I spent Tuesday with a company that sells excavator attachments through farm machinery dealers. Its buyers are firewood merchants and foresters with excavators of 5 to 8 tonnes. They want a hydraulic polyp grab, the orange-peel kind, for split logs, branches and brushwood. About 100 a year.

What it must do:
- Hold 405 litres, rated for 700 kg.
- Open to at least 1.7 m between the tips, yet turn inside a bay 2.6 m wide.
- Stand no more than 1.4 m high when closed, to clear trailer sides.
- Weigh no more than 420 kg.
- Close in 2.5 s on the machine's 60 l/min, and press with at least 4 kN at any tip on its 200 bar.
- Close on uneven heaps: a log caught on one side must not stop the rest from gripping.
- Let soil and sawdust fall out, but keep split logs 330 mm long.

How it gets treated: it lives outdoors in rain and mud. Drivers lean on the open grab with the boom. They also slew with a tip caught behind a stump, so reckon on 5 kN sideways at a tip. Branches tore the hoses off their last grab, so nothing hydraulic may lie in the load's way. A driver must be able to change a hose in the forest with spanners.

What it fits: the customer's rotator has a 59 mm shaft with a 30 mm cross pin, and at most 33 mm of shaft below the pin's axis. Its two hoses end in M22 x 1.5 nuts for 15 mm light-series fittings. The excavator supplies one double-acting circuit and has its own relief valves.

The maker welds attachments. It won't have dies or casting patterns made for this quantity, and its welders use ordinary straight torches, so they must be able to reach every seam.

## Design

**What the heap and the driver do to it**

Five loads matter. Hanging, the rotator's pin carries grab and payload, about 1,080 kg or 10.6 kN; I double it for jerks. Closing on something solid, a tine sees the cylinder's whole force at 200 bar. Slewing puts 5 kN sideways on a tip, which bends the tine and twists its root. Leaning on the open grab pushes the tines further open. Firewood resting on one side guard I take as 2 kN, some 30% of the payload.

**How many tines, and who drives them**

One central cylinder would be simple. To do the work of five small ones over the same stroke it needs a bore of 55 x √5 = 123 mm, and the first log caught by one tine stops them all. So each tine gets its own cylinder, all fed in parallel.

Four tines leave 600 mm between neighbours at the widest part of the closed basket, and five leave 475. A sixth adds about 64 kg with its cylinder and pins, which takes the grab to some 450 kg. Five it is, 72 degrees apart, hinged 180 mm from the axis.

**A round basket that lets soil through**

The tines' inner faces follow a radius of 461 mm. A ball of that radius holds 410 litres. Closed plate shells would weigh much the same as open guards: 2.7 m² of 4 mm plate is 84 kg. But they would carry soil along. Each tine therefore has four V-shaped guards of 8 mm flat bar, two on each side, placed to interleave with the next tine's. The two longest have a strut to the apex.

Square tip plates would stop 94 mm from the axis when closed, and a log standing on end could drop through the middle. So each plate runs on into a toe, which tapers from 110 to 12 mm and stops 20 mm from the axis. The hole is then 40 mm across, and I take the thinnest split log as 50. Neighbouring toes stay 13 mm apart. A force of 5 kN square to a toe's end bends it at about 210 MPa, and the wear steel yields above 1,000.

**Cylinder inside the root**

A cylinder on the tine's back would meet every branch. Mine lies inside the root of the box, above the hinge, and closes the tine by extending, so the full bore does the gripping. From the hinge, the base pin is at (58, 125) and the rod pin at (428, 180). Pin to pin the cylinder runs from 368 to 522 mm, which swings the tine 68 degrees.

Its lever about the hinge is 110 mm open, 138 at most and 117 closed. With a 55 mm bore, 20 MPa x 2,376 mm² = 47.5 kN, or 45 kN after seal friction. Open, that gives 5.0 kN m. Pin friction takes about 0.2, which leaves 4.8 kN at the tip, 0.99 m away. A 50 mm bore ends just short of 4 kN. A 63 mm bore needs 2.4 litres to close, so 2.4 s, with almost nothing in hand.

The 30 mm rod is safe in buckling: taken as bare rod over all 522 mm, its Euler load is 302 kN. The barrel is 55 x 70, and its hoop stress is 85 MPa at the bore. Oil enters through 2.5 mm throttles, which share the flow among the tines and limit their speed.

**Stops in steel**

Fully open, the tine's sides and doublers seat on the base pin's bosses while the piston is still 3 mm from its cap. The boom's push goes into the hub and bypasses the cylinder. Closed, the piston lands on the gland.

**A tine with a hole in its root**

The tine is a box 120 mm wide with 5 mm S355 sides and a 4 mm back. Belly, root guard and tip plate rub on the load, so they are wear steel of 450 HB, 4 mm thick and 10 at the tip. All are cut by laser; back and belly are rolled, the guard folded. Tabs and slots place the guards and most inner plates without a fixture for each.

The cylinder's pocket leaves the root open to twisting. Two 8 mm collars round the cylinder close it again, and a web and four ribs back up both struts and three of the guards' feet. Each rod boss would bend a 5 mm side if that held it alone, so an 8 mm lug beside the cylinder's eye carries its inner end. A straight torch reaches the lug's seams while the back is still off.

**Hub and pins**

Ten 8 mm cheeks stand in pairs, tied by a head disc above and a 12 mm ring below. The disc's arms run between the cheeks almost as far as the base pins and take the cylinders' push. The rotator's sleeve is turned and welded to the disc.

Pins are 42CrMo4 in double shear, 35 mm at the hinge and 30 at the cylinder. The rod pin bends most, at its middle: 23.75 kN x 34.5 mm over its section modulus is about 310 MPa, against a yield of 750. Bores are reamed in line after welding, since the heat moves them. Bronze bushes take grease from a nipple at each joint.

**Oil out of the load's way**

Two bulkhead elbows in the top plate take the rotator's hoses. Steel pipes lead to a distributor in the hub's core, with five outlets for closing and five for opening. Ten short hoses run between the cheeks. The barrel hangs on the hub, and a steel pipe feeds its far end, so both hoses end near the base pin and only follow the swing. Hoses, fittings, nuts, screws and seals are bought.

A spanner reaches the outer nuts through a window in the root guard, but a thin branch could enter there too. An 8 mm lid covers the window. Two screws like the access cover's hold it, in a tapped bar welded behind the guard.

**Order of assembly and service**

The distributor, feed pipes and inner hose ends go into the bare hub. Cylinders are pinned and connected next. Each tine then slides over its cylinder and gets its hinge and rod pins and its window lid. Top plate and access cover close the hub. To change a hose, the access cover and the tine's window lid come off with a 6 mm hex key; a spanner then reaches the inner nut through the bottom ring and the outer nut through the window in the root guard. To change a cylinder, the tine must come off.

**Check against the brief**

The model that follows still lacks the load-holding valves that I ask for below, under weak spots. They hold up the release, and so does the worst case for 700 kg.

- 700 kg: not shown yet. Each tine holds a fifth, 1.37 kN, and where its belly slopes at 45 degrees the load pushes outward as hard: 1.37 kN x (0.83 - 0.17) m = 0.9 kN m about the hinge. If two tines take it all, that is 2.3, and 4.5 when doubled for jerks, against the 5.0 available when closed. Higher up the belly the load pushes out harder still, so the worst case must be worked out before release. A proof load is still to be tested.
- 405 litres: to be tested by filling. The ball gives 410, but the root guards cut into its top.
- Opening: met, 1.84 m from one toe to the pair opposite when fully open. Square tips would give 1.92.
- Bay of 2.6 m: met, the open grab turns in a circle of 2.33 m.
- Closed height: met, 1.25 m.
- Mass: to be confirmed, estimated at 384 kg against 420 without the load-holding valves; the first grab must be weighed.
- Closing time: met, 84 mm/s gives 1.8 s at full flow.
- Tip force: met, 4.8 kN at the worst angle.
- Uneven heaps: met, each tine stops on its own.
- 5 kN sideways: to be tested. I estimate 11 mm of travel at the end of the box, and a little more at the toe.
- Boom's push on the open grab: to be tested. It goes through the steel stops.
- Rain and mud: to be tested. The weldments are painted, and the tines have drain holes.
- Soil out, logs in: met in the middle, where the toes leave a hole of 40 mm for logs of 50 mm and more; the rest to be tested.
- Rotator and its hoses: met. The sleeve's bore is 59.2 mm and its cross hole 30.2, with 35 mm of depth below the pin's axis for a shaft of at most 33; the elbows have M22 x 1.5 studs for 15 mm light-series fittings.
- Hoses out of the load's way: to be tested in brushwood, with the lids on the root guards' windows.
- Hose change in the forest: to be checked with the load-holding valves in place, since they move the closing hoses' outer nuts and bends. It takes one hex key besides the spanners; the buyer must still agree to that, or the screws need hexagon heads. The hoses bend to about 51 mm where 50 is allowed, so their length must be held.
- Dies and patterns: met, none are needed.
- Straight torches at every seam: to be tested on the first tine.

One weak spot I can't accept: there is no load-holding valve, so a burst closing hose drops the load. Each cylinder needs one right at its closing port, with its own relief; its setting and its room inside the root have to be worked out.

Weak spots that stay open: one hard object that takes a tine's full force on a guard's apex can bend its foot. The foot must be made stronger, unless the buyer can live with bent guards, which I have yet to ask. The short seam between rod lug and outer collar is the one to inspect; I estimate about 200,000 full-force cycles. How many the buyer needs is not known yet; if it is more, the seam must be made heavier. The piston seal's groove must be confirmed with its supplier.

design.py (build123d, millimetres) builds the pieces and their assembly, and ends with product, the parts list, where each made piece names the folder of its shop programs. Its other words: bodies: what moves as one, the first standing still; joins: how the copies of a body hold; joints: a tree, each at 0 in the pose drawn; stops: copies that meet at the end of a range; loops: pins that close a linkage; cables: drawn only; order: each copy with the way it comes from, and how far; show: about six seconds of the product at work; stands: false if it is held, hung or bolted down; mounted: what a wall, door or bench holds; part_of: the larger machine; carries: the load of its use; yearly: how many are made in a year; spec: the ratings, loads, sizes and flows of such a product; drives: what moves each axis; tools: tool points with their payload. Part 1 of 2:

FILE: design.py
"""Five-tine hydraulic polyp grab, 405 litres, for excavators of 5 to 8 tonnes."""
from collections import namedtuple
from math import acos, atan2, cos, degrees, hypot, pi, radians, sin, sqrt, tan

from build123d import *


# ---------------------------------------------------------------- layout
TINES = 5
FIRST_TINE = 18                     # degrees from +x
TINE_PITCH = 360 / TINES
FIRST_BAY = FIRST_TINE + TINE_PITCH / 2
HINGE_R, HINGE_Z = 180, 560         # tine hinge from the hub's axis and the floor
BASE_PIN = Vector(58, 125)
ROD_PIN = Vector(428, 180)
FIT_UP = 0.3                        # play of a spigot in a laser-cut hole
LEAD_IN = 1
BREAK = 0.5
Screw = namedtuple("Screw", "d tap_drill clearance head countersink")   # heads of ISO 10642
M8, M10 = Screw(8, 6.8, 9, 17.9, 18.5), Screw(10, 8.5, 11, 22.4, 23)
LEFT, RIGHT = 1, -1                 # sides of a tine, seen from the hub

# ---------------------------------------------------------------- tine
TINE_W = 120
SIDE_T, DOUBLER_T, SKIN_T, TIP_T = 5, 5, 4, 10      # plate thicknesses
BOX_W = TINE_W - 2 * SIDE_T
EAR_R = 50
BACK_CENTRE, BACK_R = Vector(407, -289), 562
BELLY_CENTRE, BELLY_R = Vector(394, -355), 461
CREST_ANGLE, KNEE_ANGLE = 96, -5.4  # ends of the side plate's outer arc
BACK_FROM, BACK_TO = 66, KNEE_ANGLE     # the back stays open over the rod pin
BELLY_TO, ARMPIT_R = 98, 200        # the armpit is in tension when the tine bites
TIP = Vector(BELLY_CENTRE.X + BELLY_R, -495)
TIP_LAND, TOE_END_W = 8, 12
EAR_TOP_ANGLE = 112
THROAT = Vector(84, 82)
STOP_ARC = (-38, 14)                # open stop: side and doubler seat on the base pin's boss, sparing the cylinder the boom's push
BROW, BROW_R = Vector(112, 154), 75
SHOULDER = Vector(140, 198)
HEEL_NOTCH, HEEL_NOTCH_R = Vector(54, -31), 4
HEEL, GUARD_KNEE = Vector(58, -46), Vector(245, 40)
DOUBLER_CROWN = Vector(236, 146)
GUARD_BEND_R = 12
WINDOW_AT, WINDOW_L, WINDOW_W, WINDOW_R = 66, 72, 84, 25    # from the heel: a spanner's way to the cylinder's hose nuts
LID_T, LID_L, LID_W, LID_R = 8, 112, 100, 12                # covers the window, from the heel on
LID_HOLES = (Vector(16, 28), Vector(16, -28))               # from the heel
LID_BAR_T, LID_BAR_W = 12, 20
COVER_SINK, COVER_L = 2, 218
# Two collars round the cylinder close the root against twisting; at: the middle of the opening
Collar = namedtuple("Collar", "at lean opening")
INNER_COLLAR, OUTER_COLLAR = Collar(Vector(167, 146), 90, 94), Collar(Vector(367, 172), 111, 82)
COLLAR_T, OPENING_W, OPENING_R = 8, 77, 28
PIPE_WAY_W, PIPE_WAY_DROP, PIPE_WAY_R = 31, 62, 10          # the inner collar also passes the cylinder's pipe
RIB_H, LIMBER_R = 100, 8            # ribs and a web carry the frames' feet across the box
ROD_LUG_T, ROD_LUG_R, ROD_LUG_BLEND = 8, 36, 15             # a lug beside the rod's eye carries the inner end of each rod boss
ROD_LUG_SEAMS = (30, 75)            # its height on the outer collar, where it stays under the gland, and on the first rib
ROD_LUG_SOLE_R = BELLY_R + SKIN_T + FIT_UP / 2
ROD_LUG_LAND = 7                    # the boss stands out of it, so that their bead clears the eye
ROD_LUG_NOTCH_R = 4                 # passes the bead at the collar's foot; a limber hole at the rib's foot also lets rain out
TAB_L, TAB_H = 20, 4                # tabs locate frames, ribs, web and collar in slots that the feet and doublers cover
FOOT_TAB_DROP, RIB_TAB_AT, COLLAR_TABS_AT = 25, 34, (34, 120)
DRAIN_D, BELLY_DRAIN_ANGLE = 10, 70     # rain leaves the cylinder's pocket in front of the web
VENT_D, VENT_FROM_END = 6, 12       # the box breathes and drains near the tip

# ---------------------------------------------------------------- side frames
FRAME_T, FRAME_BEND_R = 8, 15       # the tightest fold that S355 bears at an apex
# seat: where the frame's middle meets the side; lean: direction of its folds
# feet: (along, stand-off, low, high); knee: reach of the feet; apex: (reach, low, high); crown: rise of a leg's (low, high) edge
Frame = namedtuple("Frame", "seat lean side feet knee apex crown")
ROOT_FRAME = Frame((281, 78), 113, LEFT, ((-119, DOUBLER_T, -16, 88), (122, 0, -8, 80)), 62, (236, 0, 56), (3, 5))
SHOULDER_FRAME = Frame((511, 94), 78, RIGHT, ((-185, 0, -33, 72), (186, 0, -22, 76)), 68, (330, -76, 0), (7, 9))
WAIST_FRAME = Frame((715, -12), 39, LEFT, ((-166, 0, -45, 65), (178, 0, -6, 102)), 70, (329, -59, 16), (7, 9))
TIP_FRAME = Frame((838, -243), 9, RIGHT, ((-101, 0, 12, 104), (112, 0, -6, 91)), 76, (242, -2, 60), (3, 4))
# (low, high) at the tine
SHOULDER_STRUT, WAIST_STRUT = (2, 94), (-4, 102)

# ---------------------------------------------------------------- hub
CHEEK_T, CHEEK_OUT = 8, 50
CHEEK_ROOT_R, CHEEK_TIP_R = CHEEK_OUT / tan(radians(TINE_PITCH / 2)), 276   # neighbouring cheeks meet in a seam
CHEEK_CHIN = Vector(92, 100)
FEED_NOTCH_R, FEED_NOTCH_Z = 108, 669       # way for the feed pipes
TOP_Z, TOP_T = 730, 6
HORN_R, BAY_R, BAY_T, BAY_BLEND = 270, 192, 66, 40          # top plate: end of a horn, corner of the bay beside it
NOTCH_W, NOTCH_R = 58, 208
SPIGOT_D = 232
DISC_T, DISC_FLAT, DISC_CORNER_R, ARM_R = 9, 120, 15, 226   # under the top plate: a pentagon with an arm between each pair of cheeks
TOP_SCREW_R, TOP_SCREW_ANGLES = 132, (18, 90, 198, 270)
FIXTURE_HOLE_D, FIXTURE_HOLE_R, FIXTURE_ANGLES = 12, 78, (126, 342)
SLEEVE_D, SLEEVE_H = 96, 60
SLEEVE_BORE, CROSS_HOLE_D, CROSS_HOLE_H = 59.2, 30.2, 27    # for a 59 rotator shaft with a 30 cross pin
SLEEVE_PILOT_D, SLEEVE_PILOT_L, SLEEVE_FLOOR_T = 80, 20, 12     # the distributor hangs from its floor
SLEEVE_DRAIN_D, SLEEVE_DRAIN_R = 5, 26.5
CROSS_HOLE_ANGLE = 54
RING_D, RING_BORE, RING_T = 252, 166, 12    # ties the cheeks against the pull of the hinges
RING_FLAT, RING_LET_IN = 115, 6             # its five flats butt on steps in the cheeks
ACCESS_T, ACCESS_SCREW_R, DRAIN_R = 12, 106, 60
CHEEK_TOP_Z = TOP_Z - TOP_T
DISC_Z = CHEEK_TOP_Z - DISC_T
RING_Z = HINGE_Z - EAR_R + RING_LET_IN - RING_T

# ---------------------------------------------------------------- pins and bearings, sizes
PIN_PLAY, PIN_FLOAT, PRESS = 0.08, 0.5, 0.08
BOSS_D = 60
KEY_D, KEY_L, KEY_SINK, KEY_DEPTH = 6, 16, 5, 10        # spring pin that keeps a pin from turning
KEY_SLOT_W, KEY_SLOT_END, KEY_SLOT_DEPTH = 6.4, 27.5, 9
EYE_D, EYE_W, EYE_BORE, EYE_FLAT, EYE_FLOAT = 64, 50, 36, 25, 1
TUBE_D, TUBE_L, TUBE_BORE = 60, 106, 42
# The nipple feeds the gap between two bushes; channels take the grease along each to a ring near its outer end, which keeps dirt out.
CHANNELS, CHANNEL_DEPTH = 4, 0.7
GREASE_RING_DEPTH, GREASE_RING_W, GREASE_LAND = 1, 2, 3
THRUST_D, THRUST_T = 62, 1.5
PIN_WASHER_D, PIN_WASHER_T = 46, 4
Stud = namedtuple("Stud", "d pitch length relief")
PIN_STUD, RELIEF_L = Stud(16, 1.5, 26, 13.6), 3
# d: pin; face: outside of the plates that carry it; flange: height of its bosses, spigot: their (diameter, length)
Pivot = namedtuple("Pivot", "at d face flange spigot")
HINGE = Pivot(Vector(0, 0), 35, TINE_W / 2 + DOUBLER_T, 10, (48, SIDE_T + DOUBLER_T))
BASE = Pivot(BASE_PIN, 30, CHEEK_OUT, HINGE.face - CHEEK_OUT, (44, CHEEK_OUT - EYE_W / 2 - EYE_FLOAT))
ROD = Pivot(ROD_PIN, BASE.d, TINE_W / 2, HINGE.flange, (BASE.spigot[0], TINE_W / 2 - EYE_W / 2 - EYE_FLOAT))
Bush = namedtuple("Bush", "seat bore length channel")
HINGE_BUSH, EYE_BUSH = Bush(TUBE_BORE, HINGE.d, 40, 8), Bush(EYE_BORE, BASE.d, 23, 5)
PIVOTS = (HINGE, ROD, BASE)

# ---------------------------------------------------------------- cylinder 55/30 x 154, measured from its base pin
BORE, BARREL_D, ROD_D, STROKE = 55, 70, 30, 154
RETRACTED = 368
CAP_T, CAP_SPIGOT_L, CAP_PLAY = 15, 6, 0.2
VEE_DEPTH, VEE_L = 7, 4             # cap and barrel are both bevelled, and welded through the wall onto the cap's spigot
ROD_ROOT_D = 10                     # the rod's end is bevelled to this, and welded out to its full section
EYE_PILOT_D, EYE_PILOT_L, EYE_PILOT_PLAY = 8, 3, 0.1        # centres an eye on the cap and on the rod
STOP_D, SKIRT_BORE, SKIRT_L = 46, 37, 30
STROKE_RESERVE = 3                  # between piston and skirt with the tine on its open stop; closing, the piston lands on the gland
BARREL_AT, BARREL_L = EYE_FLAT + CAP_T, 274
GLAND_THREAD_D, GLAND_PITCH, GLAND_THREAD_L = 60, 1.5, 14   # the thread's core and the cone's mouth clear the free piston seal
BARREL_THREAD_L, BARREL_RELIEF_D, BARREL_RELIEF_L, BARREL_CONE_L = 17, 60.4, 4, 5
GLAND_NOSE_L, GLAND_SEAT_L, GLAND_FLANGE_T, GLAND_PLAY = 14, 20, 12, 0.1
GLAND_IN = GLAND_NOSE_L + GLAND_SEAT_L + GLAND_THREAD_L + RELIEF_L
GLAND_L = GLAND_IN + GLAND_FLANGE_T
GLAND_AT = BARREL_AT + BARREL_L - GLAND_IN
SPANNER_HOLE_D, SPANNER_HOLE_R, SPANNER_HOLE_DEPTH = 6, 27, 6
PISTON_L, PISTON_BORE, PISTON_PLAY, SLIDE_GAP = 36, 21, 0.06, 0.5      # the bore clears the crests of the rod's thread
ROD_STUD, ROD_SHOULDER = Stud(20, 1.5, 28, 17.6), 63
ROD_CONE_D, ROD_CONE_L = 27.6, 4    # leads the rod into the wiper and the rod seal, from under their free lips
ROD_L = RETRACTED - EYE_FLAT - (BARREL_AT + SKIRT_L + STROKE_RESERVE + PISTON_L) + ROD_SHOULDER
Groove = namedtuple("Groove", "at width d")
ROD_GUIDES = (Groove(6, 9.7, 35), Groove(26, 9.7, 35))      # ISO 10766
ROD_SEAL = Groove(43, 7, 38)
WIPER, WIPER_MOUTH, WIPER_H = Groove(56, 5, 38), 35.5, 8    # ISO 6195 A
GLAND_RING, BACK_UP_T = Groove(17, 5.4, 50.2), 1.4          # a back-up ring on the air side keeps the O-ring out of the gap
PISTON_GUIDES = (Groove(3, 5.6, 50), Groove(27.4, 5.6, 50))
PISTON_SEAL = Groove(13.5, 9, 41)                           # housing of a capped T-seal set 55 x 41 x 9
PISTON_BACK_UP_D, PISTON_BACK_UP_T = 50, 2                  # a back-up ring on each shoulder keeps the seal out of the gap
PISTON_RING = Groove(46, 2.7, 17.8)
LIP, BAND_PLAY = 0.18, 0.2          # a free seal stands this share of its room proud: 15% of squeeze
PORT_ANGLE, OIL_HOLE_D = 27, 5
THROTTLE_D = 2.5                    # both holes into the barrel: they share the oil among the tines and keep them from slamming
CAP_PORT_AT, ROD_PORT_AT = 70, 267
Lug = namedtuple("Lug", "at length width top")              # saddled on the barrel, whose wall stays whole
PORT_BOSS_W = 18
BLOCK, PORT_BOSS = Lug(52, 28, 24, 64), Lug(ROD_PORT_AT - PORT_BOSS_W / 2, PORT_BOSS_W, PORT_BOSS_W, 55)
PORT_R, PORT_DEPTH, SPOT_FACE_D, SPOT_FACE_DEPTH = 52, 21, 20, 0.5      # ISO 1179-1
PIPE_D, PIPE_WALL, PIPE_R, PIPE_PLAY, PIPE_SOCKET, PIPE_DRILLING = 10, 1.5, 46.5, 0.2, 5, 11
PIPE_AT = BLOCK.at + BLOCK.length - PIPE_SOCKET
PIPE_L = PORT_BOSS.at + PIPE_SOCKET - PIPE_AT

# ---------------------------------------------------------------- oil distribution
# stud: a male thread's length; tapped: a port's. ISO 228 threads have studs to ISO 1179 and 60 degree cones.
PipeThread = namedtuple("PipeThread", "d pitch tap_drill stud tapped flats bore")
G14 = PipeThread(13.16, 1.337, 11.8, 12, 14.5, 19, 6)
G12 = PipeThread(20.96, 1.814, 19, 14, 17, 27, 12)
L15 = PipeThread(22, 1.5, 20.5, 10, 8, 27, 12)              # ISO 8434-1 light series: 24 degree cone for 15 tube
FITTING_COLLAR, FITTING_HEX, PLUG_HEAD = 2, 7, 5
HOSE_D, FERRULE_D, HOSE_END_L, SWIVEL_L, SWIVEL_IN = 13.4, 18, 39, 15, 10
STEM_D, STEM_R, BENT_END_L = 9, 12, 45
HOSE_ARCH, HOSE_SPREAD = Vector(-40, 100), 24    # a hose's slack stands as an arch between the cheeks
FEED_D, FEED_WALL, FEED_SOCKET, UNION_NUT_L = 15, 1.5, 7, 17
ELBOW_LEG = 18
BULKHEAD_R, BULKHEAD_ANGLES, BULKHEAD_HOLE_D = 170, (54, 270), 24       # close, open
BULKHEAD_DROP, BULKHEAD_UP, BULKHEAD_NUT_FLATS, BULKHEAD_NUT_H, BLANKING_CAP_L = 31, 44, 30, 7, 15
COLUMN_Z, COLUMN_D, COLUMN_FLATS, WAIST_D = 518, 90, 84, 62
COLUMN_H = TOP_Z - SLEEVE_PILOT_L - COLUMN_Z
FOOT_H, NECK_H, LAND_D, LAND_H = 52, 156, 48, 2             # ten-sided foot, waist, round head, and the land that it hangs by
BRANCH_LEVELS, FEED_LEVEL = (23, 37), CHEEK_TOP_Z - BULKHEAD_DROP - COLUMN_Z    # close, open
SPOKE_D, GALLERY_D, GALLERY_R, GALLERY_ANGLES = 7, 10, 21, (72, 252)
GALLERY_STEP = 90                   # the plug's tap drill goes half of a gallery's way
COLUMN_SCREW_R, COLUMN_SCREW_ANGLES, COLUMN_SCREW_DEPTH = 18, (120, 204, 342), 16
FEED_AT = COLUMN_FLATS / 2 + FITTING_COLLAR + FITTING_HEX + L15.stud - FEED_SOCKET
FEED_L = BULKHEAD_R - ELBOW_LEG - L15.stud + FEED_SOCKET - FEED_AT
NIPPLE_D, NIPPLE_PITCH, NIPPLE_IN, NIPPLE_SEAT = 8, 1, 5.5, 1
PRESSURE, FLOW = 200, 60            # bar, litres a minute
PAYLOAD, CYLINDER_EFFICIENCY = 700, 0.95

LOW = (Align.CENTER, Align.CENTER, Align.MIN)
HIGH = (Align.CENTER, Align.CENTER, Align.MAX)
FLIP = Rot(0, 180, 0)


# ---------------------------------------------------------------- geometry
def polar(radius, angle):
    return Vector(radius * cos(radians(angle)), radius * sin(radians(angle)))


def heading(vector):
    return degrees(atan2(vector.Y, vector.X))


def run_to_circle(start, way, centre, radius):
    """How far a line at this heading runs until it leaves a circle."""
    along = (centre - start).dot(polar(1, way))
    return along + sqrt(radius ** 2 + along ** 2 - (centre - start).length ** 2)


def run_to_line(start, way, point, line_way):
    normal = polar(1, line_way + 90)
    return (point - start).dot(normal) / polar(1, way).dot(normal)


CREST = BACK_CENTRE + polar(BACK_R, CREST_ANGLE)
KNEE = BACK_CENTRE + polar(BACK_R, KNEE_ANGLE)
ARMPIT = BELLY_CENTRE + polar(BELLY_R, BELLY_TO)
TIP_EDGE = TIP + Vector(TIP_LAND, 0)
TIP_SLOPE = heading(KNEE - TIP_EDGE)
TOE_L = (HINGE_Z + TIP.Y) / sin(radians(TIP_SLOPE))         # the toes reach the floor
TOE_EDGE = TIP_EDGE - polar(TOE_L, TIP_SLOPE)
TIP_INSIDE = TIP_EDGE + polar(TIP_T, TIP_SLOPE + 90)
TIP_PLATE_L = (BACK_CENTRE + polar(BACK_R - SKIN_T, BACK_TO) - TIP_EDGE).dot(polar(1, TIP_SLOPE))
BELLY_STRAIGHT = BELLY_CENTRE.Y - TIP_INSIDE.Y - (TIP.X + SKIN_T - TIP_INSIDE.X) * tan(radians(TIP_SLOPE))
EYE_CENTRES = (ROD_PIN - BASE_PIN).length
CYLINDER_TILT = heading(ROD_PIN - BASE_PIN)
ROD_AT = EYE_CENTRES - EYE_FLAT - ROD_L
COVER_WAY, GUARD_WAY = heading(SHOULDER - CREST), heading(GUARD_KNEE - HEEL)
# The inner faces of a tine's skins, as the run to each from a point at a heading
SKIN_FACES = {"belly": lambda at, way: run_to_circle(at, way, BELLY_CENTRE, BELLY_R + SKIN_T),
              "back": lambda at, way: run_to_circle(at, way, BACK_CENTRE, BACK_R - SKIN_T),
              "guard": lambda at, way: run_to_line(at, way, HEEL + polar(SKIN_T, GUARD_WAY + 90), GUARD_WAY),
              "cover": lambda at, way: run_to_line(at, way, SHOULDER + polar(COVER_SINK + SKIN_T, COVER_WAY + 90), COVER_WAY)}


def tine_angle(eye_centres):
    """How far the tine has closed when its cylinder has this length."""
    a, b = BASE_PIN.length, ROD_PIN.length
    return degrees(acos((a * a + b * b - eye_centres ** 2) / (2 * a * b))) - heading(BASE_PIN) + heading(ROD_PIN)


def barrel_angle(eye_centres):
    return CYLINDER_TILT - heading(ROD_PIN.rotate(Axis.Z, -tine_angle(eye_centres)) - BASE_PIN)


ENDS = (RETRACTED, RETRACTED + STROKE)
OPEN, CLOSED = (round(tine_angle(length), 2) for length in ENDS)


def folded(corners, outer_radius):
    """The flats of a strip whose outer face runs clockwise through the corners: (start, heading, length, next fold)."""
    ways = [heading(b - a) for a, b in zip(corners, corners[1:])]
    turns = [0, *((a - b) % 360 for a, b in zip(ways, ways[1:])), 0]
    backs = [outer_radius * tan(radians(turn / 2)) for turn in turns]
    return [(corners[k] + polar(backs[k], way), way, (corners[k + 1] - corners[k]).length - backs[k] - backs[k + 1], turns[k + 1])
            for k, way in enumerate(ways)]


def frame_flats(frame):
    """Foot, leg, leg and foot of a frame, each with (low, high) at both ends and its crown."""
    (x0, y0, *first), (x1, y1, *last) = frame.feet
    reach, *apex = frame.apex
    corners = [Vector(p) for p in ((x0, y0), (x0, frame.knee), (0, reach), (x1, frame.knee), (x1, y1))]
    edges = [(first, first, None), (first, apex, frame.crown), (apex, last, frame.crown), (last, last, None)]
    return list(zip(folded(corners, FRAME_BEND_R + FRAME_T), edges))


def strut_end(frame):
    """Middle of a strut's end, which sits in the fold at the frame's apex."""
    (start, way, _, _), _ = frame_flats(frame)[2]
    return start + polar(FRAME_BEND_R + FRAME_T, way - 90) + Vector(0, sqrt(FRAME_BEND_R ** 2 - (FRAME_T / 2) ** 2))


def foot_tabs(frame):
    """(along, height) of the tab under each foot of a frame; the foot on the doubler has none."""
    return [None if stand_off else (along + inward * FRAME_T / 2, high - FOOT_TAB_DROP)
            for (along, stand_off, _, high), inward in zip(frame.feet, (1, -1))]


def under(frame, along, height=0):
    """A point of the tine's side under a frame."""
    return Vector(frame.seat) + polar(frame.side * along, frame.lean - 90) + polar(height, frame.lean)


Span = namedtuple("Span", "foot lean length")


def span(at, lean, thickness, floor, roof):
    """Where a plate across the box, with this point in its middle plane, fits between two skins."""
    faces = [at + polar(side * thickness / 2, lean + 90) for side in (LEFT, RIGHT)]
    start, end = max(SKIN_FACES[floor](p, lean) for p in faces), min(SKIN_FACES[roof](p, lean) for p in faces)
    return Span(at + polar(start, lean), lean, round(end - start - 0.05, 1))


def behind(frame, along):
    return span(under(frame, along), frame.lean, SKIN_T, "belly", "back")


STRUTS = ((SHOULDER_FRAME, SHOULDER_STRUT), (WAIST_FRAME, WAIST_STRUT))
RIBS = [*((behind(frame, strut_end(frame).X), frame.side) for frame, _ in STRUTS),
        *((behind(TIP_FRAME, along), TIP_FRAME.side) for along, _ in foot_tabs(TIP_FRAME))]
WEB = behind(WAIST_FRAME, foot_tabs(WAIST_FRAME)[0][0])
INNER_SPAN = span(INNER_COLLAR.at, INNER_COLLAR.lean, COLLAR_T, "guard", "cover")
OUTER_SPAN = span(OUTER_COLLAR.at, OUTER_COLLAR.lean, COLLAR_T, "belly", "cover")


def slots(side):
    """Middle, heading and thickness of each tab that enters one side of a tine."""
    frames = [f for f in (ROOT_FRAME, SHOULDER_FRAME, WAIST_FRAME, TIP_FRAME) if f.side == side]
    return [*((under(f, *tab), f.lean, FRAME_T) for f in frames for tab in foot_tabs(f) if tab),
            *((under(f, strut_end(f).X, high - FOOT_TAB_DROP), f.lean, FRAME_T) for f, (_, high) in STRUTS if f.side == side),
            *((s.foot + polar(RIB_TAB_AT, s.lean), s.lean, SKIN_T) for s, tab_side in (*RIBS, (WEB, WAIST_FRAME.side)) if tab_side == side),
            *((INNER_SPAN.foot + polar(at, INNER_SPAN.lean), INNER_SPAN.lean, COLLAR_T) for at in COLLAR_TABS_AT)]


def guard_flats():
    return folded([ARMPIT, GUARD_KNEE, HEEL], GUARD_BEND_R + SKIN_T)


def bar_outline(length, near, far, crown):
    """A length of frame bar along x, with (low, high) at each end."""
    with BuildSketch() as bar:
        with BuildLine():
            for k in (0, 1):
                a, b = Vector(0, near[k]), Vector(length, far[k])
                if crown:
                    ThreePointArc(a, (a + b) / 2 + Vector(0, crown[k]), b)
                else:
                    Polyline(a, b)
            Polyline((0, near[0]), (0, near[1]))
            Polyline((length, far[0]), (length, far[1]))
        make_face()
    return bar.sketch


def rims(part, diameter, *heights):
    """The circular edges of one diameter at these heights."""
    return [e for e in part.edges().filter_by(GeomType.CIRCLE)
            if abs(2 * e.radius - diameter) < 1e-3 and any(abs(e.arc_center.Z - z) < 1e-3 for z in heights)]


def groove_section(groove, face_d):
    """Section of a seal groove in a face of that diameter, to revolve about z."""
    with BuildSketch(Plane.XZ) as section:
        with Locations(((groove.d + face_d) / 4, groove.at + groove.width / 2)):
            Rectangle(abs(groove.d - face_d) / 2, groove.width)
    return section.sketch


def radial(angle, radius, z):
    """A plane on the side of an upright round, facing outward."""
    return Plane(polar(radius, angle) + Vector(0, 0, z), x_dir=(0, 0, 1), z_dir=polar(1, angle))


def drilling(d, depth):
    """What a 118 degree drill takes out below z = 0."""
    with BuildPart() as part:
        with BuildSketch(Plane.XZ):
            Polygon((0, 0), (0, -depth - d / 2 / tan(radians(59))), (d / 2, -depth), (d / 2, 0), align=None)
        revolve(axis=Axis.Z)
    return part.part


def port(line, depth=None):
    """A tapped port below z = 0, with its tap drill."""
    with BuildPart() as part:
        Cylinder(line.d / 2, line.tapped, align=HIGH)
        add(drilling(line.tap_drill, depth or line.tapped + RELIEF_L))
    return part.part


def ring(outer, inner, height):
    with BuildPart() as part:
        with BuildSketch():
            Circle(outer / 2)
            Circle(inner / 2, mode=Mode.SUBTRACT)
        extrude(amount=height)
    return part.part


# ---------------------------------------------------------------- hub pieces
def make_cheek():
    """Its upper step seats on the head disc and butts on its side, its lower step on the ring."""
    root, notch, disc, tie, tip = (r - HINGE_R for r in (CHEEK_ROOT_R, FEED_NOTCH_R, DISC_FLAT, RING_FLAT + FIT_UP / 2, CHEEK_TIP_R))
    sill, seat, top = (z - HINGE_Z for z in (FEED_NOTCH_Z, DISC_Z, CHEEK_TOP_Z))
    nose = polar(EAR_R, heading(CHEEK_CHIN) - degrees(acos(EAR_R / CHEEK_CHIN.length)))
    with BuildPart() as cheek:
        with BuildSketch() as outline:
            with BuildLine():
                Polyline(nose, CHEEK_CHIN, (tip, top), (disc, top), (disc, seat), (notch, seat), (notch, sill), (root, sill),
                         (root, RING_LET_IN - EAR_R), (tie, RING_LET_IN - EAR_R), (tie, -EAR_R), (0, -EAR_R))
                RadiusArc((0, -EAR_R), nose, -EAR_R)
            make_face()
            fillet(outline.vertices().sort_by_distance((notch, sill, 0))[0], 3 * CHEEK_T)
            fillet(outline.vertices().sort_by_distance(CHEEK_CHIN)[0], EAR_R)
            Circle((TUBE_D + FIT_UP) / 2, mode=Mode.SUBTRACT)
            with Locations(BASE_PIN):
                Circle((BASE.spigot[0] + FIT_UP) / 2, mode=Mode.SUBTRACT)
        extrude(amount=CHEEK_T)
    return cheek.part


def pentagon(flat):
    """With a side toward each tine."""
    with BuildSketch() as shape:
        RegularPolygon(flat, TINES, major_radius=False, rotation=FIRST_BAY)
    return shape.sketch


def head_outline():
    """The arms are welded along the cheeks as far as the base pins, and take the cylinders' push."""
    with BuildSketch() as star:
        add(pentagon(DISC_FLAT))
        fillet(star.vertices(), DISC_CORNER_R)
        with PolarLocations(ARM_R / 2, TINES, FIRST_TINE):
            Rectangle(ARM_R, 2 * (CHEEK_OUT - CHEEK_T) - FIT_UP)
        with PolarLocations(HORN_R, TINES, FIRST_TINE):
            SlotOverall(2 * (HORN_R - NOTCH_R), NOTCH_W, mode=Mode.SUBTRACT)
        Circle((SLEEVE_PILOT_D + FIT_UP) / 2, mode=Mode.SUBTRACT)
    return star.sketch


def make_head_disc():
    with BuildPart() as disc:
        extrude(head_outline(), DISC_T + TOP_T)
        with Locations((0, 0, DISC_T)):
            add(ring(2 * HORN_R, SPIGOT_D, TOP_T), mode=Mode.SUBTRACT)
        chamfer(rims(disc, SPIGOT_D, DISC_T + TOP_T) + rims(disc, SLEEVE_PILOT_D + FIT_UP, DISC_T + TOP_T), LEAD_IN)
        with Locations([polar(TOP_SCREW_R, a) for a in TOP_SCREW_ANGLES]):
            Hole(M8.d / 2)
        with Locations([polar(FIXTURE_HOLE_R, a) for a in FIXTURE_ANGLES]):
            Hole(FIXTURE_HOLE_D / 2)
    return disc.part


def make_sleeve():
    floor = SLEEVE_FLOOR_T - SLEEVE_PILOT_L
    with BuildPart() as sleeve:
        Cylinder(SLEEVE_D / 2, SLEEVE_H, align=LOW)
        Cylinder(SLEEVE_PILOT_D / 2, SLEEVE_PILOT_L, align=HIGH)
        with Locations((0, 0, SLEEVE_H)):
            Hole(SLEEVE_BORE / 2, SLEEVE_H - floor)
        chamfer(rims(sleeve, SLEEVE_D, SLEEVE_H) + rims(sleeve, SLEEVE_BORE, SLEEVE_H)
                + rims(sleeve, SLEEVE_PILOT_D, -SLEEVE_PILOT_L), LEAD_IN)
        with Locations(radial(0, 0, CROSS_HOLE_H)):
            Hole(CROSS_HOLE_D / 2)
        with Locations([polar(COLUMN_SCREW_R, a - CROSS_HOLE_ANGLE) + Vector(0, 0, floor) for a in COLUMN_SCREW_ANGLES]):
            CounterSinkHole(M8.clearance / 2, M8.countersink / 2, counter_sink_angle=90)
        with Locations((SLEEVE_DRAIN_R, 0, floor)):
            Hole(SLEEVE_DRAIN_D / 2, SLEEVE_FLOOR_T)
    return sleeve.part


def make_top_plate():
    horn = [Vector(p) for p in ((BAY_R, -BAY_T), (HORN_R, -CHEEK_OUT), (HORN_R, CHEEK_OUT), (BAY_R, BAY_T))]
    with BuildPart() as plate:
        with BuildSketch() as outline:
            Polygon([p.rotate(Axis.Z, FIRST_TINE + k * TINE_PITCH) for k in range(TINES) for p in horn], align=None)
            with PolarLocations(HORN_R, TINES, FIRST_TINE):     # the grease gun reaches each base eye through its notch
                SlotOverall(2 * (HORN_R - NOTCH_R), NOTCH_W, mode=Mode.SUBTRACT)
            fillet([v for v in outline.vertices() if hypot(v.X, v.Y) > HORN_R], TOP_T / 2)
            fillet([v for v in outline.vertices() if hypot(v.X, v.Y) < NOTCH_R], BAY_BLEND)
            Circle(SPIGOT_D / 2 + BREAK, mode=Mode.SUBTRACT)
            with Locations([polar(TOP_SCREW_R, a) for a in TOP_SCREW_ANGLES]):
                Circle(M8.clearance / 2, mode=Mode.SUBTRACT)
            with Locations([polar(BULKHEAD_R, a) for a in BULKHEAD_ANGLES]):
                Circle(BULKHEAD_HOLE_D / 2, mode=Mode.SUBTRACT)
        extrude(amount=TOP_T)
    return plate.part


def ring_outline(bore=0):
    with BuildSketch() as outline:
        Circle(RING_D / 2)
        add(pentagon(RING_FLAT), mode=Mode.INTERSECT)
        if bore:
            Circle(bore / 2, mode=Mode.SUBTRACT)
    return outline.sketch


def make_bottom_ring():
    with BuildPart() as part:
        extrude(ring_outline(RING_BORE), RING_T)
        with PolarLocations(ACCESS_SCREW_R, TINES, FIRST_BAY):
            Hole(M10.d / 2)
    return part.part


def access_outline():
    with BuildSketch() as outline:
        add(ring_outline())
        with PolarLocations(DRAIN_R, TINES, FIRST_TINE):
            Circle(DRAIN_D / 2, mode=Mode.SUBTRACT)
    return outline.sketch


def make_access_cover():
    """The load is pressed against it: it carries nothing, and its screws lie flush."""
    with BuildPart() as cover:
        extrude(access_outline(), ACCESS_T)
        with Locations([p * FLIP for p in PolarLocations(ACCESS_SCREW_R, TINES, FIRST_BAY)]):
            CounterSinkHole(M10.clearance / 2, M10.countersink / 2, counter_sink_angle=90)
    return cover.part


def make_hinge_tube():
    seat = TUBE_D / 2 - NIPPLE_SEAT
    with BuildPart() as tube:
        Cylinder(TUBE_D / 2, TUBE_L)
        Hole(TUBE_BORE / 2)
        chamfer(tube.edges().filter_by(GeomType.CIRCLE), LEAD_IN)
        with Locations(radial(270, seat, 0)):
            Cylinder(NIPPLE_D, NIPPLE_SEAT, align=LOW, mode=Mode.SUBTRACT)
            Cylinder(NIPPLE_D / 2, seat, align=HIGH, mode=Mode.SUBTRACT)
    return tube.part


def branch_ports():
    """Angle and height of the distributor's outlets: close and open for each tine in turn."""
    return [(FIRST_TINE + (k + side / 4) * TINE_PITCH, level) for k in range(TINES) for side, level in zip((RIGHT, LEFT), BRANCH_LEVELS)]


def make_distributor():
    """A column in the hub's core. Each of two galleries takes one feed from the head down to a star of five drillings in the foot."""
    flat = COLUMN_FLATS / 2
    with BuildPart() as column:
        with BuildSketch():
            RegularPolygon(flat, 2 * TINES, major_radius=False, rotation=FIRST_TINE)
        extrude(amount=FOOT_H)
        for d, start, end in ((WAIST_D, FOOT_H, NECK_H), (COLUMN_D, NECK_H, COLUMN_H - LAND_H), (LAND_D, COLUMN_H - LAND_H, COLUMN_H)):
            with Locations((0, 0, start)):
                Cylinder(d / 2, end - start, align=LOW)
        with Locations([radial(angle, flat, level) for angle, level in branch_ports()]):
            add(port(G14), mode=Mode.SUBTRACT)
            Cylinder(SPOKE_D / 2, flat + LEAD_IN, align=HIGH, mode=Mode.SUBTRACT)
        with Locations([radial(angle, flat, FEED_LEVEL) for angle in BULKHEAD_ANGLES]):
            Box(2 * (COLUMN_H - NECK_H), COLUMN_D, COLUMN_D, align=LOW, mode=Mode.SUBTRACT)
            add(port(G12), mode=Mode.SUBTRACT)
            add(drilling(G12.bore, flat - GALLERY_R + GALLERY_D / 2), mode=Mode.SUBTRACT)
        with Locations([Pos(polar(GALLERY_R, a)) * FLIP for a in GALLERY_ANGLES]):
            add(port(G14, GALLERY_STEP), mode=Mode.SUBTRACT)
            add(drilling(GALLERY_D, FEED_LEVEL + GALLERY_D / 2), mode=Mode.SUBTRACT)
        with Locations([polar(COLUMN_SCREW_R, a) + Vector(0, 0, COLUMN_H) for a in COLUMN_SCREW_ANGLES]):
            Hole(M8.d / 2, COLUMN_SCREW_DEPTH)
    return column.part


def make_feed_pipe():
    return ring(FEED_D, FEED_D - 2 * FEED_WALL, FEED_L)


# ---------------------------------------------------------------- tine pieces
def root_edge():
    """The edge that side and doubler share, from the armpit round the hinge ear and the open stop to the brow."""
    below, above = polar(EAR_R, heading(HEEL_NOTCH) - degrees(acos(EAR_R / HEEL_NOTCH.length))), polar(EAR_R, EAR_TOP_ANGLE)
    stop = [BASE_PIN.rotate(Axis.Z, OPEN) + polar(BOSS_D / 2, a) for a in (STOP_ARC[0], 0, STOP_ARC[1])]
    with BuildLine() as edge:
        Polyline(ARMPIT, GUARD_KNEE, HEEL)
        FilletPolyline(HEEL, HEEL_NOTCH, below, radius=HEEL_NOTCH_R)
        ThreePointArc(below, (-EAR_R, 0), above)
        FilletPolyline(above, THROAT, stop[0], radius=EAR_R / 2)
        ThreePointArc(*stop)
        Polyline(stop[-1], BROW)
    return edge.line


def tine_side(side):
    with BuildPart() as plate:
        with BuildSketch() as outline:
            with BuildLine():
                add(root_edge())
                RadiusArc(BROW, SHOULDER, BROW_R)
                Polyline(SHOULDER, CREST)
                RadiusArc(CREST, KNEE, BACK_R)
                Polyline(KNEE, TIP_EDGE, TIP, BELLY_CENTRE + polar(BELLY_R, 0))
                CenterArc(BELLY_CENTRE, BELLY_R, 0, BELLY_TO)
            make_face()
            fillet(outline.vertices().sort_by_distance(ARMPIT)[0], ARMPIT_R)
            for pivot in (HINGE, ROD):
                with Locations(pivot.at):
                    Circle((pivot.spigot[0] + FIT_UP) / 2, mode=Mode.SUBTRACT)
            for at, lean, thickness in slots(side):
                with Locations(at):
                    Rectangle(TAB_L + FIT_UP, thickness + FIT_UP, rotation=lean, mode=Mode.SUBTRACT)
        extrude(amount=SIDE_T)
    return plate.part


def make_left_side():
    return tine_side(LEFT)


def make_right_side():
    return tine_side(RIGHT)


def make_doubler():
    with BuildPart() as doubler:
        with BuildSketch():
            with BuildLine():
                add(root_edge())
                ThreePointArc(BROW, DOUBLER_CROWN, ARMPIT)
            make_face()
            Circle((HINGE.spigot[0] + FIT_UP) / 2, mode=Mode.SUBTRACT)
        extrude(amount=DOUBLER_T)
    return doubler.part


def make_tine_back():
    with BuildPart() as back:
        with BuildSketch(Plane.XZ):
            with Locations((BACK_R - SKIN_T / 2, 0)):
                Rectangle(SKIN_T, BOX_W)
        revolve(axis=Axis.Z, revolution_arc=BACK_FROM - BACK_TO)
    return back.part


def make_tine_belly():
    with BuildPart() as belly:
        with BuildSketch(Plane.XZ) as section:
            with Locations((BELLY_R + SKIN_T / 2, 0)):
                Rectangle(SKIN_T, BOX_W)
        revolve(axis=Axis.Z, revolution_arc=BELLY_TO)
        extrude(section.sketch, BELLY_STRAIGHT)
        with Locations(radial(BELLY_DRAIN_ANGLE, BELLY_R, 0)):
            Cylinder(DRAIN_D / 2, 4 * SKIN_T, mode=Mode.SUBTRACT)
        with Locations(Pos(0, VENT_FROM_END - BELLY_STRAIGHT) * radial(0, BELLY_R, 0).location):
            Cylinder(VENT_D / 2, 4 * SKIN_T, mode=Mode.SUBTRACT)
    return belly.part


def make_root_guard():
    """Folded plate that shields the cylinder and its hoses from the load."""
    with BuildPart() as guard:
        for start, way, length, turn in guard_flats():
            plane = Plane(start, x_dir=polar(1, way), z_dir=polar(1, way - 90))
            with BuildSketch(plane):
                Rectangle(length, BOX_W, align=(Align.MIN, Align.CENTER))
                if not turn:
                    with Locations((length - WINDOW_AT, 0)):
                        RectangleRounded(WINDOW_L, WINDOW_W, WINDOW_R, mode=Mode.SUBTRACT)
                    with Locations([(length - p.X, p.Y) for p in LID_HOLES]):
                        Circle(M10.clearance / 2, mode=Mode.SUBTRACT)
            extrude(amount=SKIN_T)
            if turn:
                with BuildSketch(plane.location * Plane.YZ.offset(length).location):
                    Rectangle(BOX_W, SKIN_T, align=(Align.CENTER, Align.MIN))
                revolve(axis=Axis(plane.from_local_coords((length, 0, GUARD_BEND_R + SKIN_T)), (0, 0, -1)), revolution_arc=turn)
    return guard.part


def cross_outline(length, tabs=(), limber=False):
    """A flat plate between a tine's two sides; tabs are (height, side), and a limber hole lets water by its foot."""
    with BuildSketch() as outline:
        Rectangle(length, BOX_W, align=(Align.MIN, Align.CENTER))
        for height, side in tabs:
            with Locations((height, side * (BOX_W + TAB_H) / 2)):
                Rectangle(TAB_L, TAB_H)
        if limber:
            Circle(LIMBER_R, mode=Mode.SUBTRACT)
    return outline.sketch


def flat_plate(outline, thickness):
    with BuildPart() as plate:
        extrude(outline, thickness, dir=(0, 0, 1))
    return plate.part


def make_window_lid():
    """It keeps branches from the hoses; its screws lie flush."""
    with BuildPart() as lid:
        with BuildSketch():
            RectangleRounded(LID_L, LID_W, LID_R, align=(Align.MIN, Align.CENTER))
        extrude(amount=LID_T)
        with Locations([Pos(p) * FLIP for p in LID_HOLES]):
            CounterSinkHole(M10.clearance / 2, M10.countersink / 2, counter_sink_angle=90)
    return lid.part


def make_lid_bar():
    """Welded behind the root guard, it takes the lid's screws."""
    with BuildPart() as bar:
        Box(LID_BAR_W, WINDOW_W, LID_BAR_T, align=LOW)
        with Locations([(0, p.Y) for p in LID_HOLES]):
            Hole(M10.d / 2)
    return bar.part


def make_root_cover():
    return flat_plate(cross_outline(COVER_L), SKIN_T)


def make_tine_web():
    return flat_plate(cross_outline(WEB.length, [(RIB_TAB_AT, LEFT)]), SKIN_T)


def make_tine_rib():
    return flat_plate(cross_outline(RIB_H, [(RIB_TAB_AT, LEFT)], limber=True), SKIN_T)


def make_tip_plate():
    """Its toe tapers within the tine's own fifth of the closed basket, clear of its neighbours."""
    with BuildSketch() as outline:
        add(cross_outline(TIP_PLATE_L))
        Polygon((0, BOX_W / 2), (-TOE_L, TOE_END_W / 2), (-TOE_L, -TOE_END_W / 2), (0, -BOX_W / 2), align=None)
    return flat_plate(outline.sketch, TIP_T)


def make_inner_collar():
    with BuildSketch() as outline:
        add(cross_outline(INNER_SPAN.length, [(at, side) for at in COLLAR_TABS_AT for side in (LEFT, RIGHT)], limber=True))
        middle = (INNER_COLLAR.at - INNER_SPAN.foot).length
        with Locations((middle, 0)):
            RectangleRounded(INNER_COLLAR.opening, OPENING_W, OPENING_R, mode=Mode.SUBTRACT)
        with Locations((middle, (OPENING_W - PIPE_WAY_W) / 2)):
            RectangleRounded(PIPE_WAY_DROP, PIPE_WAY_W, PIPE_WAY_R, align=(Align.MAX, Align.CENTER), mode=Mode.SUBTRACT)
    return flat_plate(outline.sketch, COLLAR_T)


def make_outer_collar():
    with BuildSketch() as outline:
        add(cross_outline(OUTER_SPAN.length))
        with Locations(((OUTER_COLLAR.at - OUTER_SPAN.foot).length, 0)):
            RectangleRounded(OUTER_COLLAR.opening, OPENING_W, OPENING_R, mode=Mode.SUBTRACT)
    return flat_plate(outline.sketch, COLLAR_T)


def lug_seam(plate, thickness, side, height):
    """Foot and head of a rod lug's edge along one face of a plate across the box."""
    beside = plate.foot + polar((thickness + FIT_UP) / 2, plate.lean + side * 90)
    foot = beside + polar(run_to_circle(beside, plate.lean, BELLY_CENTRE, ROD_LUG_SOLE_R), plate.lean)
    return foot, foot + polar(height, plate.lean)


def make_rod_lug():
    """Fillet welded on the face toward the eye: 5 round its boss, 6 on the outer collar and over its head, 4 on belly and rib."""
    collar_foot, collar_head = lug_seam(OUTER_SPAN, COLLAR_T, RIGHT, ROD_LUG_SEAMS[0])
    rib_foot, rib_head = lug_seam(RIBS[0][0], SKIN_T, LEFT, ROD_LUG_SEAMS[1])
    lean, reach = OUTER_SPAN.lean, rib_head - ROD.at
    front, crown, back = (ROD.at + polar(ROD_LUG_R, a) for a in (heading(reach) + degrees(acos(ROD_LUG_R / reach.length)), lean, lean + 90))
    throat = back + polar(run_to_line(back, lean, collar_head, lean + 90), lean)
    with BuildPart() as lug:
        with BuildSketch():
            with BuildLine():
                RadiusArc(collar_foot, rib_foot, ROD_LUG_SOLE_R)
                Polyline(rib_foot, rib_head, front)
                ThreePointArc(front, crown, back)
                FilletPolyline(back, throat, collar_head, radius=ROD_LUG_BLEND)
                Polyline(collar_head, collar_foot)
            make_face()
            for corner, radius in ((collar_foot, ROD_LUG_NOTCH_R), (rib_foot, LIMBER_R)):
                with Locations(corner):
                    Circle(radius, mode=Mode.SUBTRACT)
            with Locations(ROD.at):
                Circle((ROD.spigot[0] + FIT_UP) / 2, mode=Mode.SUBTRACT)
        extrude(amount=ROD_LUG_T, dir=(0, 0, 1))
    return lug.part


def side_frame(frame):
    """A V of flat bar on two feet, with three parallel folds."""
    with BuildPart() as bar:
        for (start, way, length, turn), (near, far, crown) in frame_flats(frame):
            plane = Plane(start, x_dir=polar(1, way), z_dir=polar(1, way - 90))
            extrude(plane * bar_outline(length, near, far, crown), FRAME_T, dir=plane.z_dir)
            if turn:
                with BuildSketch(plane.location * Plane.YZ.offset(length).location):
                    with Locations((far[0], 0)):
                        Rectangle(far[1] - far[0], FRAME_T, align=Align.MIN)
                revolve(axis=Axis(plane.from_local_coords((length, 0, FRAME_BEND_R + FRAME_T)), (0, 0, -1)), revolution_arc=turn)
        with Locations([(tab[0], -TAB_H / 2, tab[1]) for tab in foot_tabs(frame) if tab]):
            Box(FRAME_T, TAB_H, TAB_L)
    return bar.part


def make_root_frame():
    return side_frame(ROOT_FRAME)


def make_shoulder_frame():
    return side_frame(SHOULDER_FRAME)


def make_waist_frame():
    return side_frame(WAIST_FRAME)


def make_tip_frame():
    return side_frame(TIP_FRAME)


def strut(frame, foot):
    with BuildPart() as bar:
        extrude(bar_outline(strut_end(frame).Y, foot, frame.apex[1:], [2 * rise for rise in frame.crown]), FRAME_T, dir=(0, 0, 1))
        with Locations((-TAB_H / 2, foot[1] - FOOT_TAB_DROP)):
            Box(TAB_H, TAB_L, FRAME_T, align=LOW)
    return bar.part


def make_shoulder_strut():
    return strut(SHOULDER_FRAME, SHOULDER_STRUT)


def make_waist_strut():
    return strut(WAIST_FRAME, WAIST_STRUT)


# ---------------------------------------------------------------- pins and bearings
def boss(pivot):
    """Welded through its plate; the slot takes the spring pin."""
    spigot_d, spigot_l = pivot.spigot
    with BuildPart() as part:
        Cylinder(BOSS_D / 2, pivot.flange, align=LOW)
        Cylinder(spigot_d / 2, spigot_l, align=HIGH)
        Hole(pivot.d / 2)
        chamfer(rims(part, BOSS_D, pivot.flange) + rims(part, spigot_d, -spigot_l) + rims(part, pivot.d, pivot.flange, -spigot_l), LEAD_IN)
        with BuildSketch(Plane.XY.offset(pivot.flange)):
            with Locations((0, KEY_SLOT_END / 2)):
                SlotOverall(KEY_SLOT_END, KEY_SLOT_W, rotation=90)
        extrude(amount=-KEY_SLOT_DEPTH, mode=Mode.SUBTRACT)
    return part.part


def make_hinge_boss():
    return boss(HINGE)


def make_base_boss():
    return boss(BASE)


def make_rod_boss():
    return boss(ROD)


def pin_shoulder(pivot):
    return pivot.face + pivot.flange + PIN_FLOAT


def pin(pivot):
    """The washers seat on its shoulders, so that the nuts can't pinch the joint."""
    half = pin_shoulder(pivot)
    with BuildPart() as part:
        Cylinder((pivot.d - PIN_PLAY) / 2, 2 * half)
        Cylinder(PIN_STUD.d / 2, 2 * (half + PIN_STUD.length))
        chamfer(rims(part, pivot.d - PIN_PLAY, half, -half), LEAD_IN)
        chamfer(rims(part, PIN_STUD.d, half + PIN_STUD.length, -half - PIN_STUD.length), LEAD_IN)
        with BuildSketch(Plane.XZ):
            with Locations([(PIN_STUD.relief / 2 + RELIEF_L, end * (half + RELIEF_L / 2)) for end in (1, -1)]):
                SlotOverall(2 * RELIEF_L, RELIEF_L)
        revolve(axis=Axis.Z, mode=Mode.SUBTRACT)
        with Locations(radial(90, pivot.d / 2, pivot.face + pivot.flange - KEY_SINK)):
            add(drilling(KEY_D, KEY_DEPTH), mode=Mode.SUBTRACT)
    return part.part


def make_hinge_pin():
    return pin(HINGE)


def make_rod_pin():
    return pin(ROD)


def make_base_pin():
    return pin(BASE)

def grease_ring(size):
    return Groove(size.length - GREASE_LAND - GREASE_RING_W, GREASE_RING_W, size.bore + 2 * GREASE_RING_DEPTH)


def grease_channels(size):
    return PolarLocations((size.bore - size.channel) / 2 + CHANNEL_DEPTH, CHANNELS, 180 / CHANNELS)


def bush(size):
    """Its inner end is on z = 0."""
    with BuildPart() as part:
        add(ring(size.seat + PRESS, size.bore + PRESS, size.length))    # drawn free; the bore closes to size as it is pressed in
        chamfer(part.edges().filter_by(GeomType.CIRCLE), BREAK)
        revolve(groove_section(grease_ring(size), size.bore), Axis.Z, mode=Mode.SUBTRACT)
        with grease_channels(size):
            Cylinder(size.channel / 2, grease_ring(size).at + GREASE_RING_W / 2, align=LOW, mode=Mode.SUBTRACT)
    return part.part


def make_hinge_bush():
    return bush(HINGE_BUSH)


def make_eye_bush():
    return bush(EYE_BUSH)


def make_thrust_washer():
    return ring(THRUST_D, HINGE.d + FIT_UP, THRUST_T)


def make_pin_washer():
    return ring(PIN_WASHER_D, PIN_STUD.d + BREAK, PIN_WASHER_T)


# ---------------------------------------------------------------- cylinder pieces: z along the rod, +x toward the hinge, but an eye has z along its pin
def make_cylinder_eye():
    seat = EYE_D / 2 - NIPPLE_SEAT
    with BuildPart() as eye:
        Cylinder(EYE_D / 2, EYE_W)
        Hole(EYE_BORE / 2)
        chamfer(eye.edges().filter_by(GeomType.CIRCLE), LEAD_IN)
        split(bisect_by=Plane.YZ.offset(EYE_FLAT), keep=Keep.BOTTOM)
        with Locations(radial(0, EYE_FLAT, 0)):
            Hole(EYE_PILOT_D / 2, EYE_PILOT_L + BREAK)
        with Locations(radial(90, seat, 0)):
            Cylinder(NIPPLE_D, NIPPLE_SEAT, align=LOW, mode=Mode.SUBTRACT)
            Cylinder(NIPPLE_D / 2, seat, align=HIGH, mode=Mode.SUBTRACT)
    return eye.part


def make_base_cap():
    outside, pilot = BARREL_D / 2, EYE_PILOT_D - EYE_PILOT_PLAY
    with BuildPart() as cap:
        with BuildSketch(Plane.XZ):
            Polygon((0, 0), (outside, 0), (outside, CAP_T - VEE_L), (outside - VEE_DEPTH, CAP_T), (0, CAP_T), align=None)
        revolve(axis=Axis.Z)
        Cylinder(pilot / 2, EYE_PILOT_L, align=HIGH)
        Cylinder((BORE - CAP_PLAY) / 2, CAP_T + CAP_SPIGOT_L, align=LOW)
        Cylinder(STOP_D / 2, CAP_T + SKIRT_L, align=LOW)
        with Locations((0, 0, CAP_T + SKIRT_L)):
            Hole(SKIRT_BORE / 2, SKIRT_L)
        chamfer(rims(cap, BARREL_D, 0) + rims(cap, BORE - CAP_PLAY, CAP_T + CAP_SPIGOT_L), LEAD_IN)
        chamfer(rims(cap, STOP_D, CAP_T + SKIRT_L) + rims(cap, SKIRT_BORE, CAP_T + SKIRT_L) + rims(cap, pilot, -EYE_PILOT_L), BREAK)
    return cap.part


def make_barrel():
    thread_at = BARREL_L - BARREL_THREAD_L
    relief_at = thread_at - BARREL_RELIEF_L
    with BuildPart() as barrel:
        with BuildSketch(Plane.XZ):
            Polygon((BORE / 2, 0), (BARREL_D / 2 - VEE_DEPTH, 0), (BARREL_D / 2, VEE_L), (BARREL_D / 2, BARREL_L), (GLAND_THREAD_D / 2, BARREL_L),
                    (GLAND_THREAD_D / 2, thread_at), (BARREL_RELIEF_D / 2, thread_at), (BARREL_RELIEF_D / 2, relief_at),
                    ((GLAND_THREAD_D - GLAND_PITCH) / 2, relief_at), (BORE / 2, relief_at - BARREL_CONE_L), align=None)
        revolve(axis=Axis.Z)
        with Locations(radial(-PORT_ANGLE, 0, CAP_PORT_AT - BARREL_AT), radial(PORT_ANGLE, 0, ROD_PORT_AT - BARREL_AT)):
            Cylinder(THROTTLE_D / 2, BARREL_D, align=LOW, mode=Mode.SUBTRACT)
    return barrel.part


def saddle(lug):
    with BuildPart() as part:
        with BuildSketch():
            Rectangle(lug.top, lug.width, align=(Align.MIN, Align.CENTER))
            Circle(BARREL_D / 2, mode=Mode.SUBTRACT)
        extrude(amount=lug.length)
    return part.part


def hose_block():
    """A G1/4 port in a spot face, toward the base eye."""
    with BuildPart() as block:
        add(saddle(BLOCK))
        with Locations(Pos(PORT_R, 0, SPOT_FACE_DEPTH) * FLIP):
            Cylinder(SPOT_FACE_D / 2, SPOT_FACE_DEPTH, align=LOW, mode=Mode.SUBTRACT)
            add(port(G14, PORT_DEPTH - SPOT_FACE_DEPTH), mode=Mode.SUBTRACT)
    return block.part


def pipe_socket():
    with BuildPart() as part:
        add(drilling(PIPE_D + PIPE_PLAY, PIPE_SOCKET))
        add(drilling(PIPE_D - 2 * PIPE_WALL, PIPE_DRILLING))
    return part.part


def make_port_block():
    """From the closing hose into the barrel."""
    with BuildPart() as block:
        add(hose_block())
        with Locations(radial(0, 0, CAP_PORT_AT - BLOCK.at)):
            Cylinder(OIL_HOLE_D / 2, PORT_R, align=LOW, mode=Mode.SUBTRACT)
    return block.part


def make_pipe_block():
    """From the opening hose into the pipe; no oil reaches its saddle."""
    with BuildPart() as block:
        add(hose_block())
        with Locations((PIPE_R, 0, BLOCK.length)):
            add(pipe_socket(), mode=Mode.SUBTRACT)
    return block.part


def make_port_boss():
    """From the pipe into the barrel's rod side."""
    with BuildPart() as part:
        add(saddle(PORT_BOSS))
        with Locations(Pos(PIPE_R, 0) * FLIP):
            add(pipe_socket(), mode=Mode.SUBTRACT)
        with Locations(radial(0, 0, ROD_PORT_AT - PORT_BOSS.at)):
            Cylinder(OIL_HOLE_D / 2, PIPE_R, align=LOW, mode=Mode.SUBTRACT)
    return part.part


def make_pipe():
    return ring(PIPE_D, PIPE_D - 2 * PIPE_WALL, PIPE_L)


def make_gland():
    seat_d, thread_at = BORE - GLAND_PLAY, GLAND_NOSE_L + GLAND_SEAT_L
    with BuildPart() as gland:
        Cylinder(STOP_D / 2, GLAND_L, align=LOW)
        for d, start, end in ((seat_d, GLAND_NOSE_L, GLAND_IN), (GLAND_THREAD_D, thread_at, GLAND_IN - RELIEF_L), (BARREL_D, GLAND_IN, GLAND_L)):
            with Locations((0, 0, start)):
                Cylinder(d / 2, end - start, align=LOW)
        Hole((ROD_D + SLIDE_GAP) / 2)
        chamfer(rims(gland, STOP_D, 0) + rims(gland, seat_d, GLAND_NOSE_L) + rims(gland, GLAND_THREAD_D, thread_at)
                + rims(gland, BARREL_D, GLAND_L) + rims(gland, ROD_D + SLIDE_GAP, 0), LEAD_IN)
        for groove in (*ROD_GUIDES, ROD_SEAL, WIPER):
            revolve(groove_section(groove, ROD_D), Axis.Z, mode=Mode.SUBTRACT)
        revolve(groove_section(GLAND_RING, BORE), Axis.Z, mode=Mode.SUBTRACT)
        with Locations((0, 0, GLAND_L)):
            Hole(WIPER_MOUTH / 2, GLAND_L - WIPER.at)
        with Locations((SPANNER_HOLE_R, 0, GLAND_L), (-SPANNER_HOLE_R, 0, GLAND_L)):
            Hole(SPANNER_HOLE_D / 2, SPANNER_HOLE_DEPTH)
    return gland.part


def make_piston():
    with BuildPart() as piston:
        add(ring(BORE - SLIDE_GAP, PISTON_BORE, PISTON_L))
        chamfer(piston.edges().filter_by(GeomType.CIRCLE), BREAK)
        for groove in (*PISTON_GUIDES, PISTON_SEAL):
            revolve(groove_section(groove, BORE), Axis.Z, mode=Mode.SUBTRACT)
    return piston.part


def make_piston_rod():
    seat, pilot = PISTON_BORE - PISTON_PLAY, EYE_PILOT_D - EYE_PILOT_PLAY
    with BuildPart() as rod:
        with BuildSketch(Plane.XZ):
            Polygon((0, ROD_SHOULDER), (ROD_CONE_D / 2, ROD_SHOULDER), (ROD_D / 2, ROD_SHOULDER + ROD_CONE_L),
                    (ROD_D / 2, ROD_L - (ROD_D - ROD_ROOT_D) / 2), (ROD_ROOT_D / 2, ROD_L), (0, ROD_L), align=None)
        revolve(axis=Axis.Z)
        for d, start, end in ((ROD_STUD.d, 0, ROD_STUD.length), (seat, ROD_STUD.length, ROD_SHOULDER), (pilot, ROD_L, ROD_L + EYE_PILOT_L)):
            with Locations((0, 0, start)):
                Cylinder(d / 2, end - start, align=LOW)
        chamfer(rims(rod, ROD_STUD.d, 0), ROD_STUD.pitch)
        chamfer(rims(rod, pilot, ROD_L + EYE_PILOT_L), BREAK)
        revolve(groove_section(Groove(ROD_STUD.length - RELIEF_L, RELIEF_L, ROD_STUD.relief), ROD_STUD.d), Axis.Z, mode=Mode.SUBTRACT)
        revolve(groove_section(PISTON_RING, PISTON_BORE), Axis.Z, mode=Mode.SUBTRACT)
        chamfer(rims(rod, seat, ROD_STUD.length), BREAK)
    return rod.part


# ---------------------------------------------------------------- bought parts
def seal(*section):
    """Drawn free, about the middle of its groove: its lip stands into the face that it runs on."""
    with BuildPart() as part:
        with BuildSketch(Plane.XZ):
            Polygon(*section, align=None)
        revolve(axis=Axis.Z)
    return part.part


def seal_radii(groove, running_d):
    """Of the groove's root, the running face and the free lip."""
    root, face = groove.d / 2, running_d / 2
    return root, face, face + LIP * (face - root)


def make_rod_seal():
    """A U-cup, open toward the oil; it is folded into its groove."""
    (root, face, lip), half, wall = seal_radii(ROD_SEAL, ROD_D), 0.45 * ROD_SEAL.width, 1.2
    return seal((root, -half), (root, half), (face, half), (lip, wall - half), (lip, -half), (lip + wall, -half),
                (face + wall, half - 2 * wall), (root - wall, half - 2 * wall), (root - wall, -half))


def make_wiper():
    """Its lip stands out of the gland, so that no dirt packs in front of it."""
    (root, face, lip), half, neck = seal_radii(WIPER, ROD_D), (WIPER.width - BAND_PLAY) / 2, WIPER_MOUTH / 2 - BAND_PLAY
    return seal((root, -half), (root, half), (neck, half), (face + LEAD_IN, WIPER_H - half), (lip, WIPER_H - half),
                (lip, WIPER_H - half - LEAD_IN), (face + BREAK, half), (face + BREAK, -half))


def make_piston_seal():
    """The cap, and the energiser whose shoulders press the back-up rings against the bore, are one solid"""
    (root, face, lip), shoulder = seal_radii(PISTON_SEAL, BORE), PISTON_BACK_UP_D / 2
    half, cap = 0.42 * PISTON_SEAL.width, (PISTON_SEAL.width - BAND_PLAY) / 2 - PISTON_BACK_UP_T
    side = [(root, half / 2), (shoulder, half), (shoulder, cap), (face - BREAK, cap), (lip, cap / 3)]
    return seal(*((r, -z) for r, z in side), *reversed(side))


def make_piston_back_up_ring():
    return ring(BORE - PIN_PLAY, PISTON_BACK_UP_D, PISTON_BACK_UP_T)


def make_rod_guide():
    return ring(ROD_GUIDES[0].d, ROD_D + PIN_PLAY, ROD_GUIDES[0].width - BAND_PLAY)


def make_piston_guide():
    return ring(BORE - PIN_PLAY, PISTON_GUIDES[0].d, PISTON_GUIDES[0].width - BAND_PLAY)


def o_ring(bore, cord):
    with BuildPart() as part:
        Torus((bore + cord) / 2, cord / 2)
    return part.part
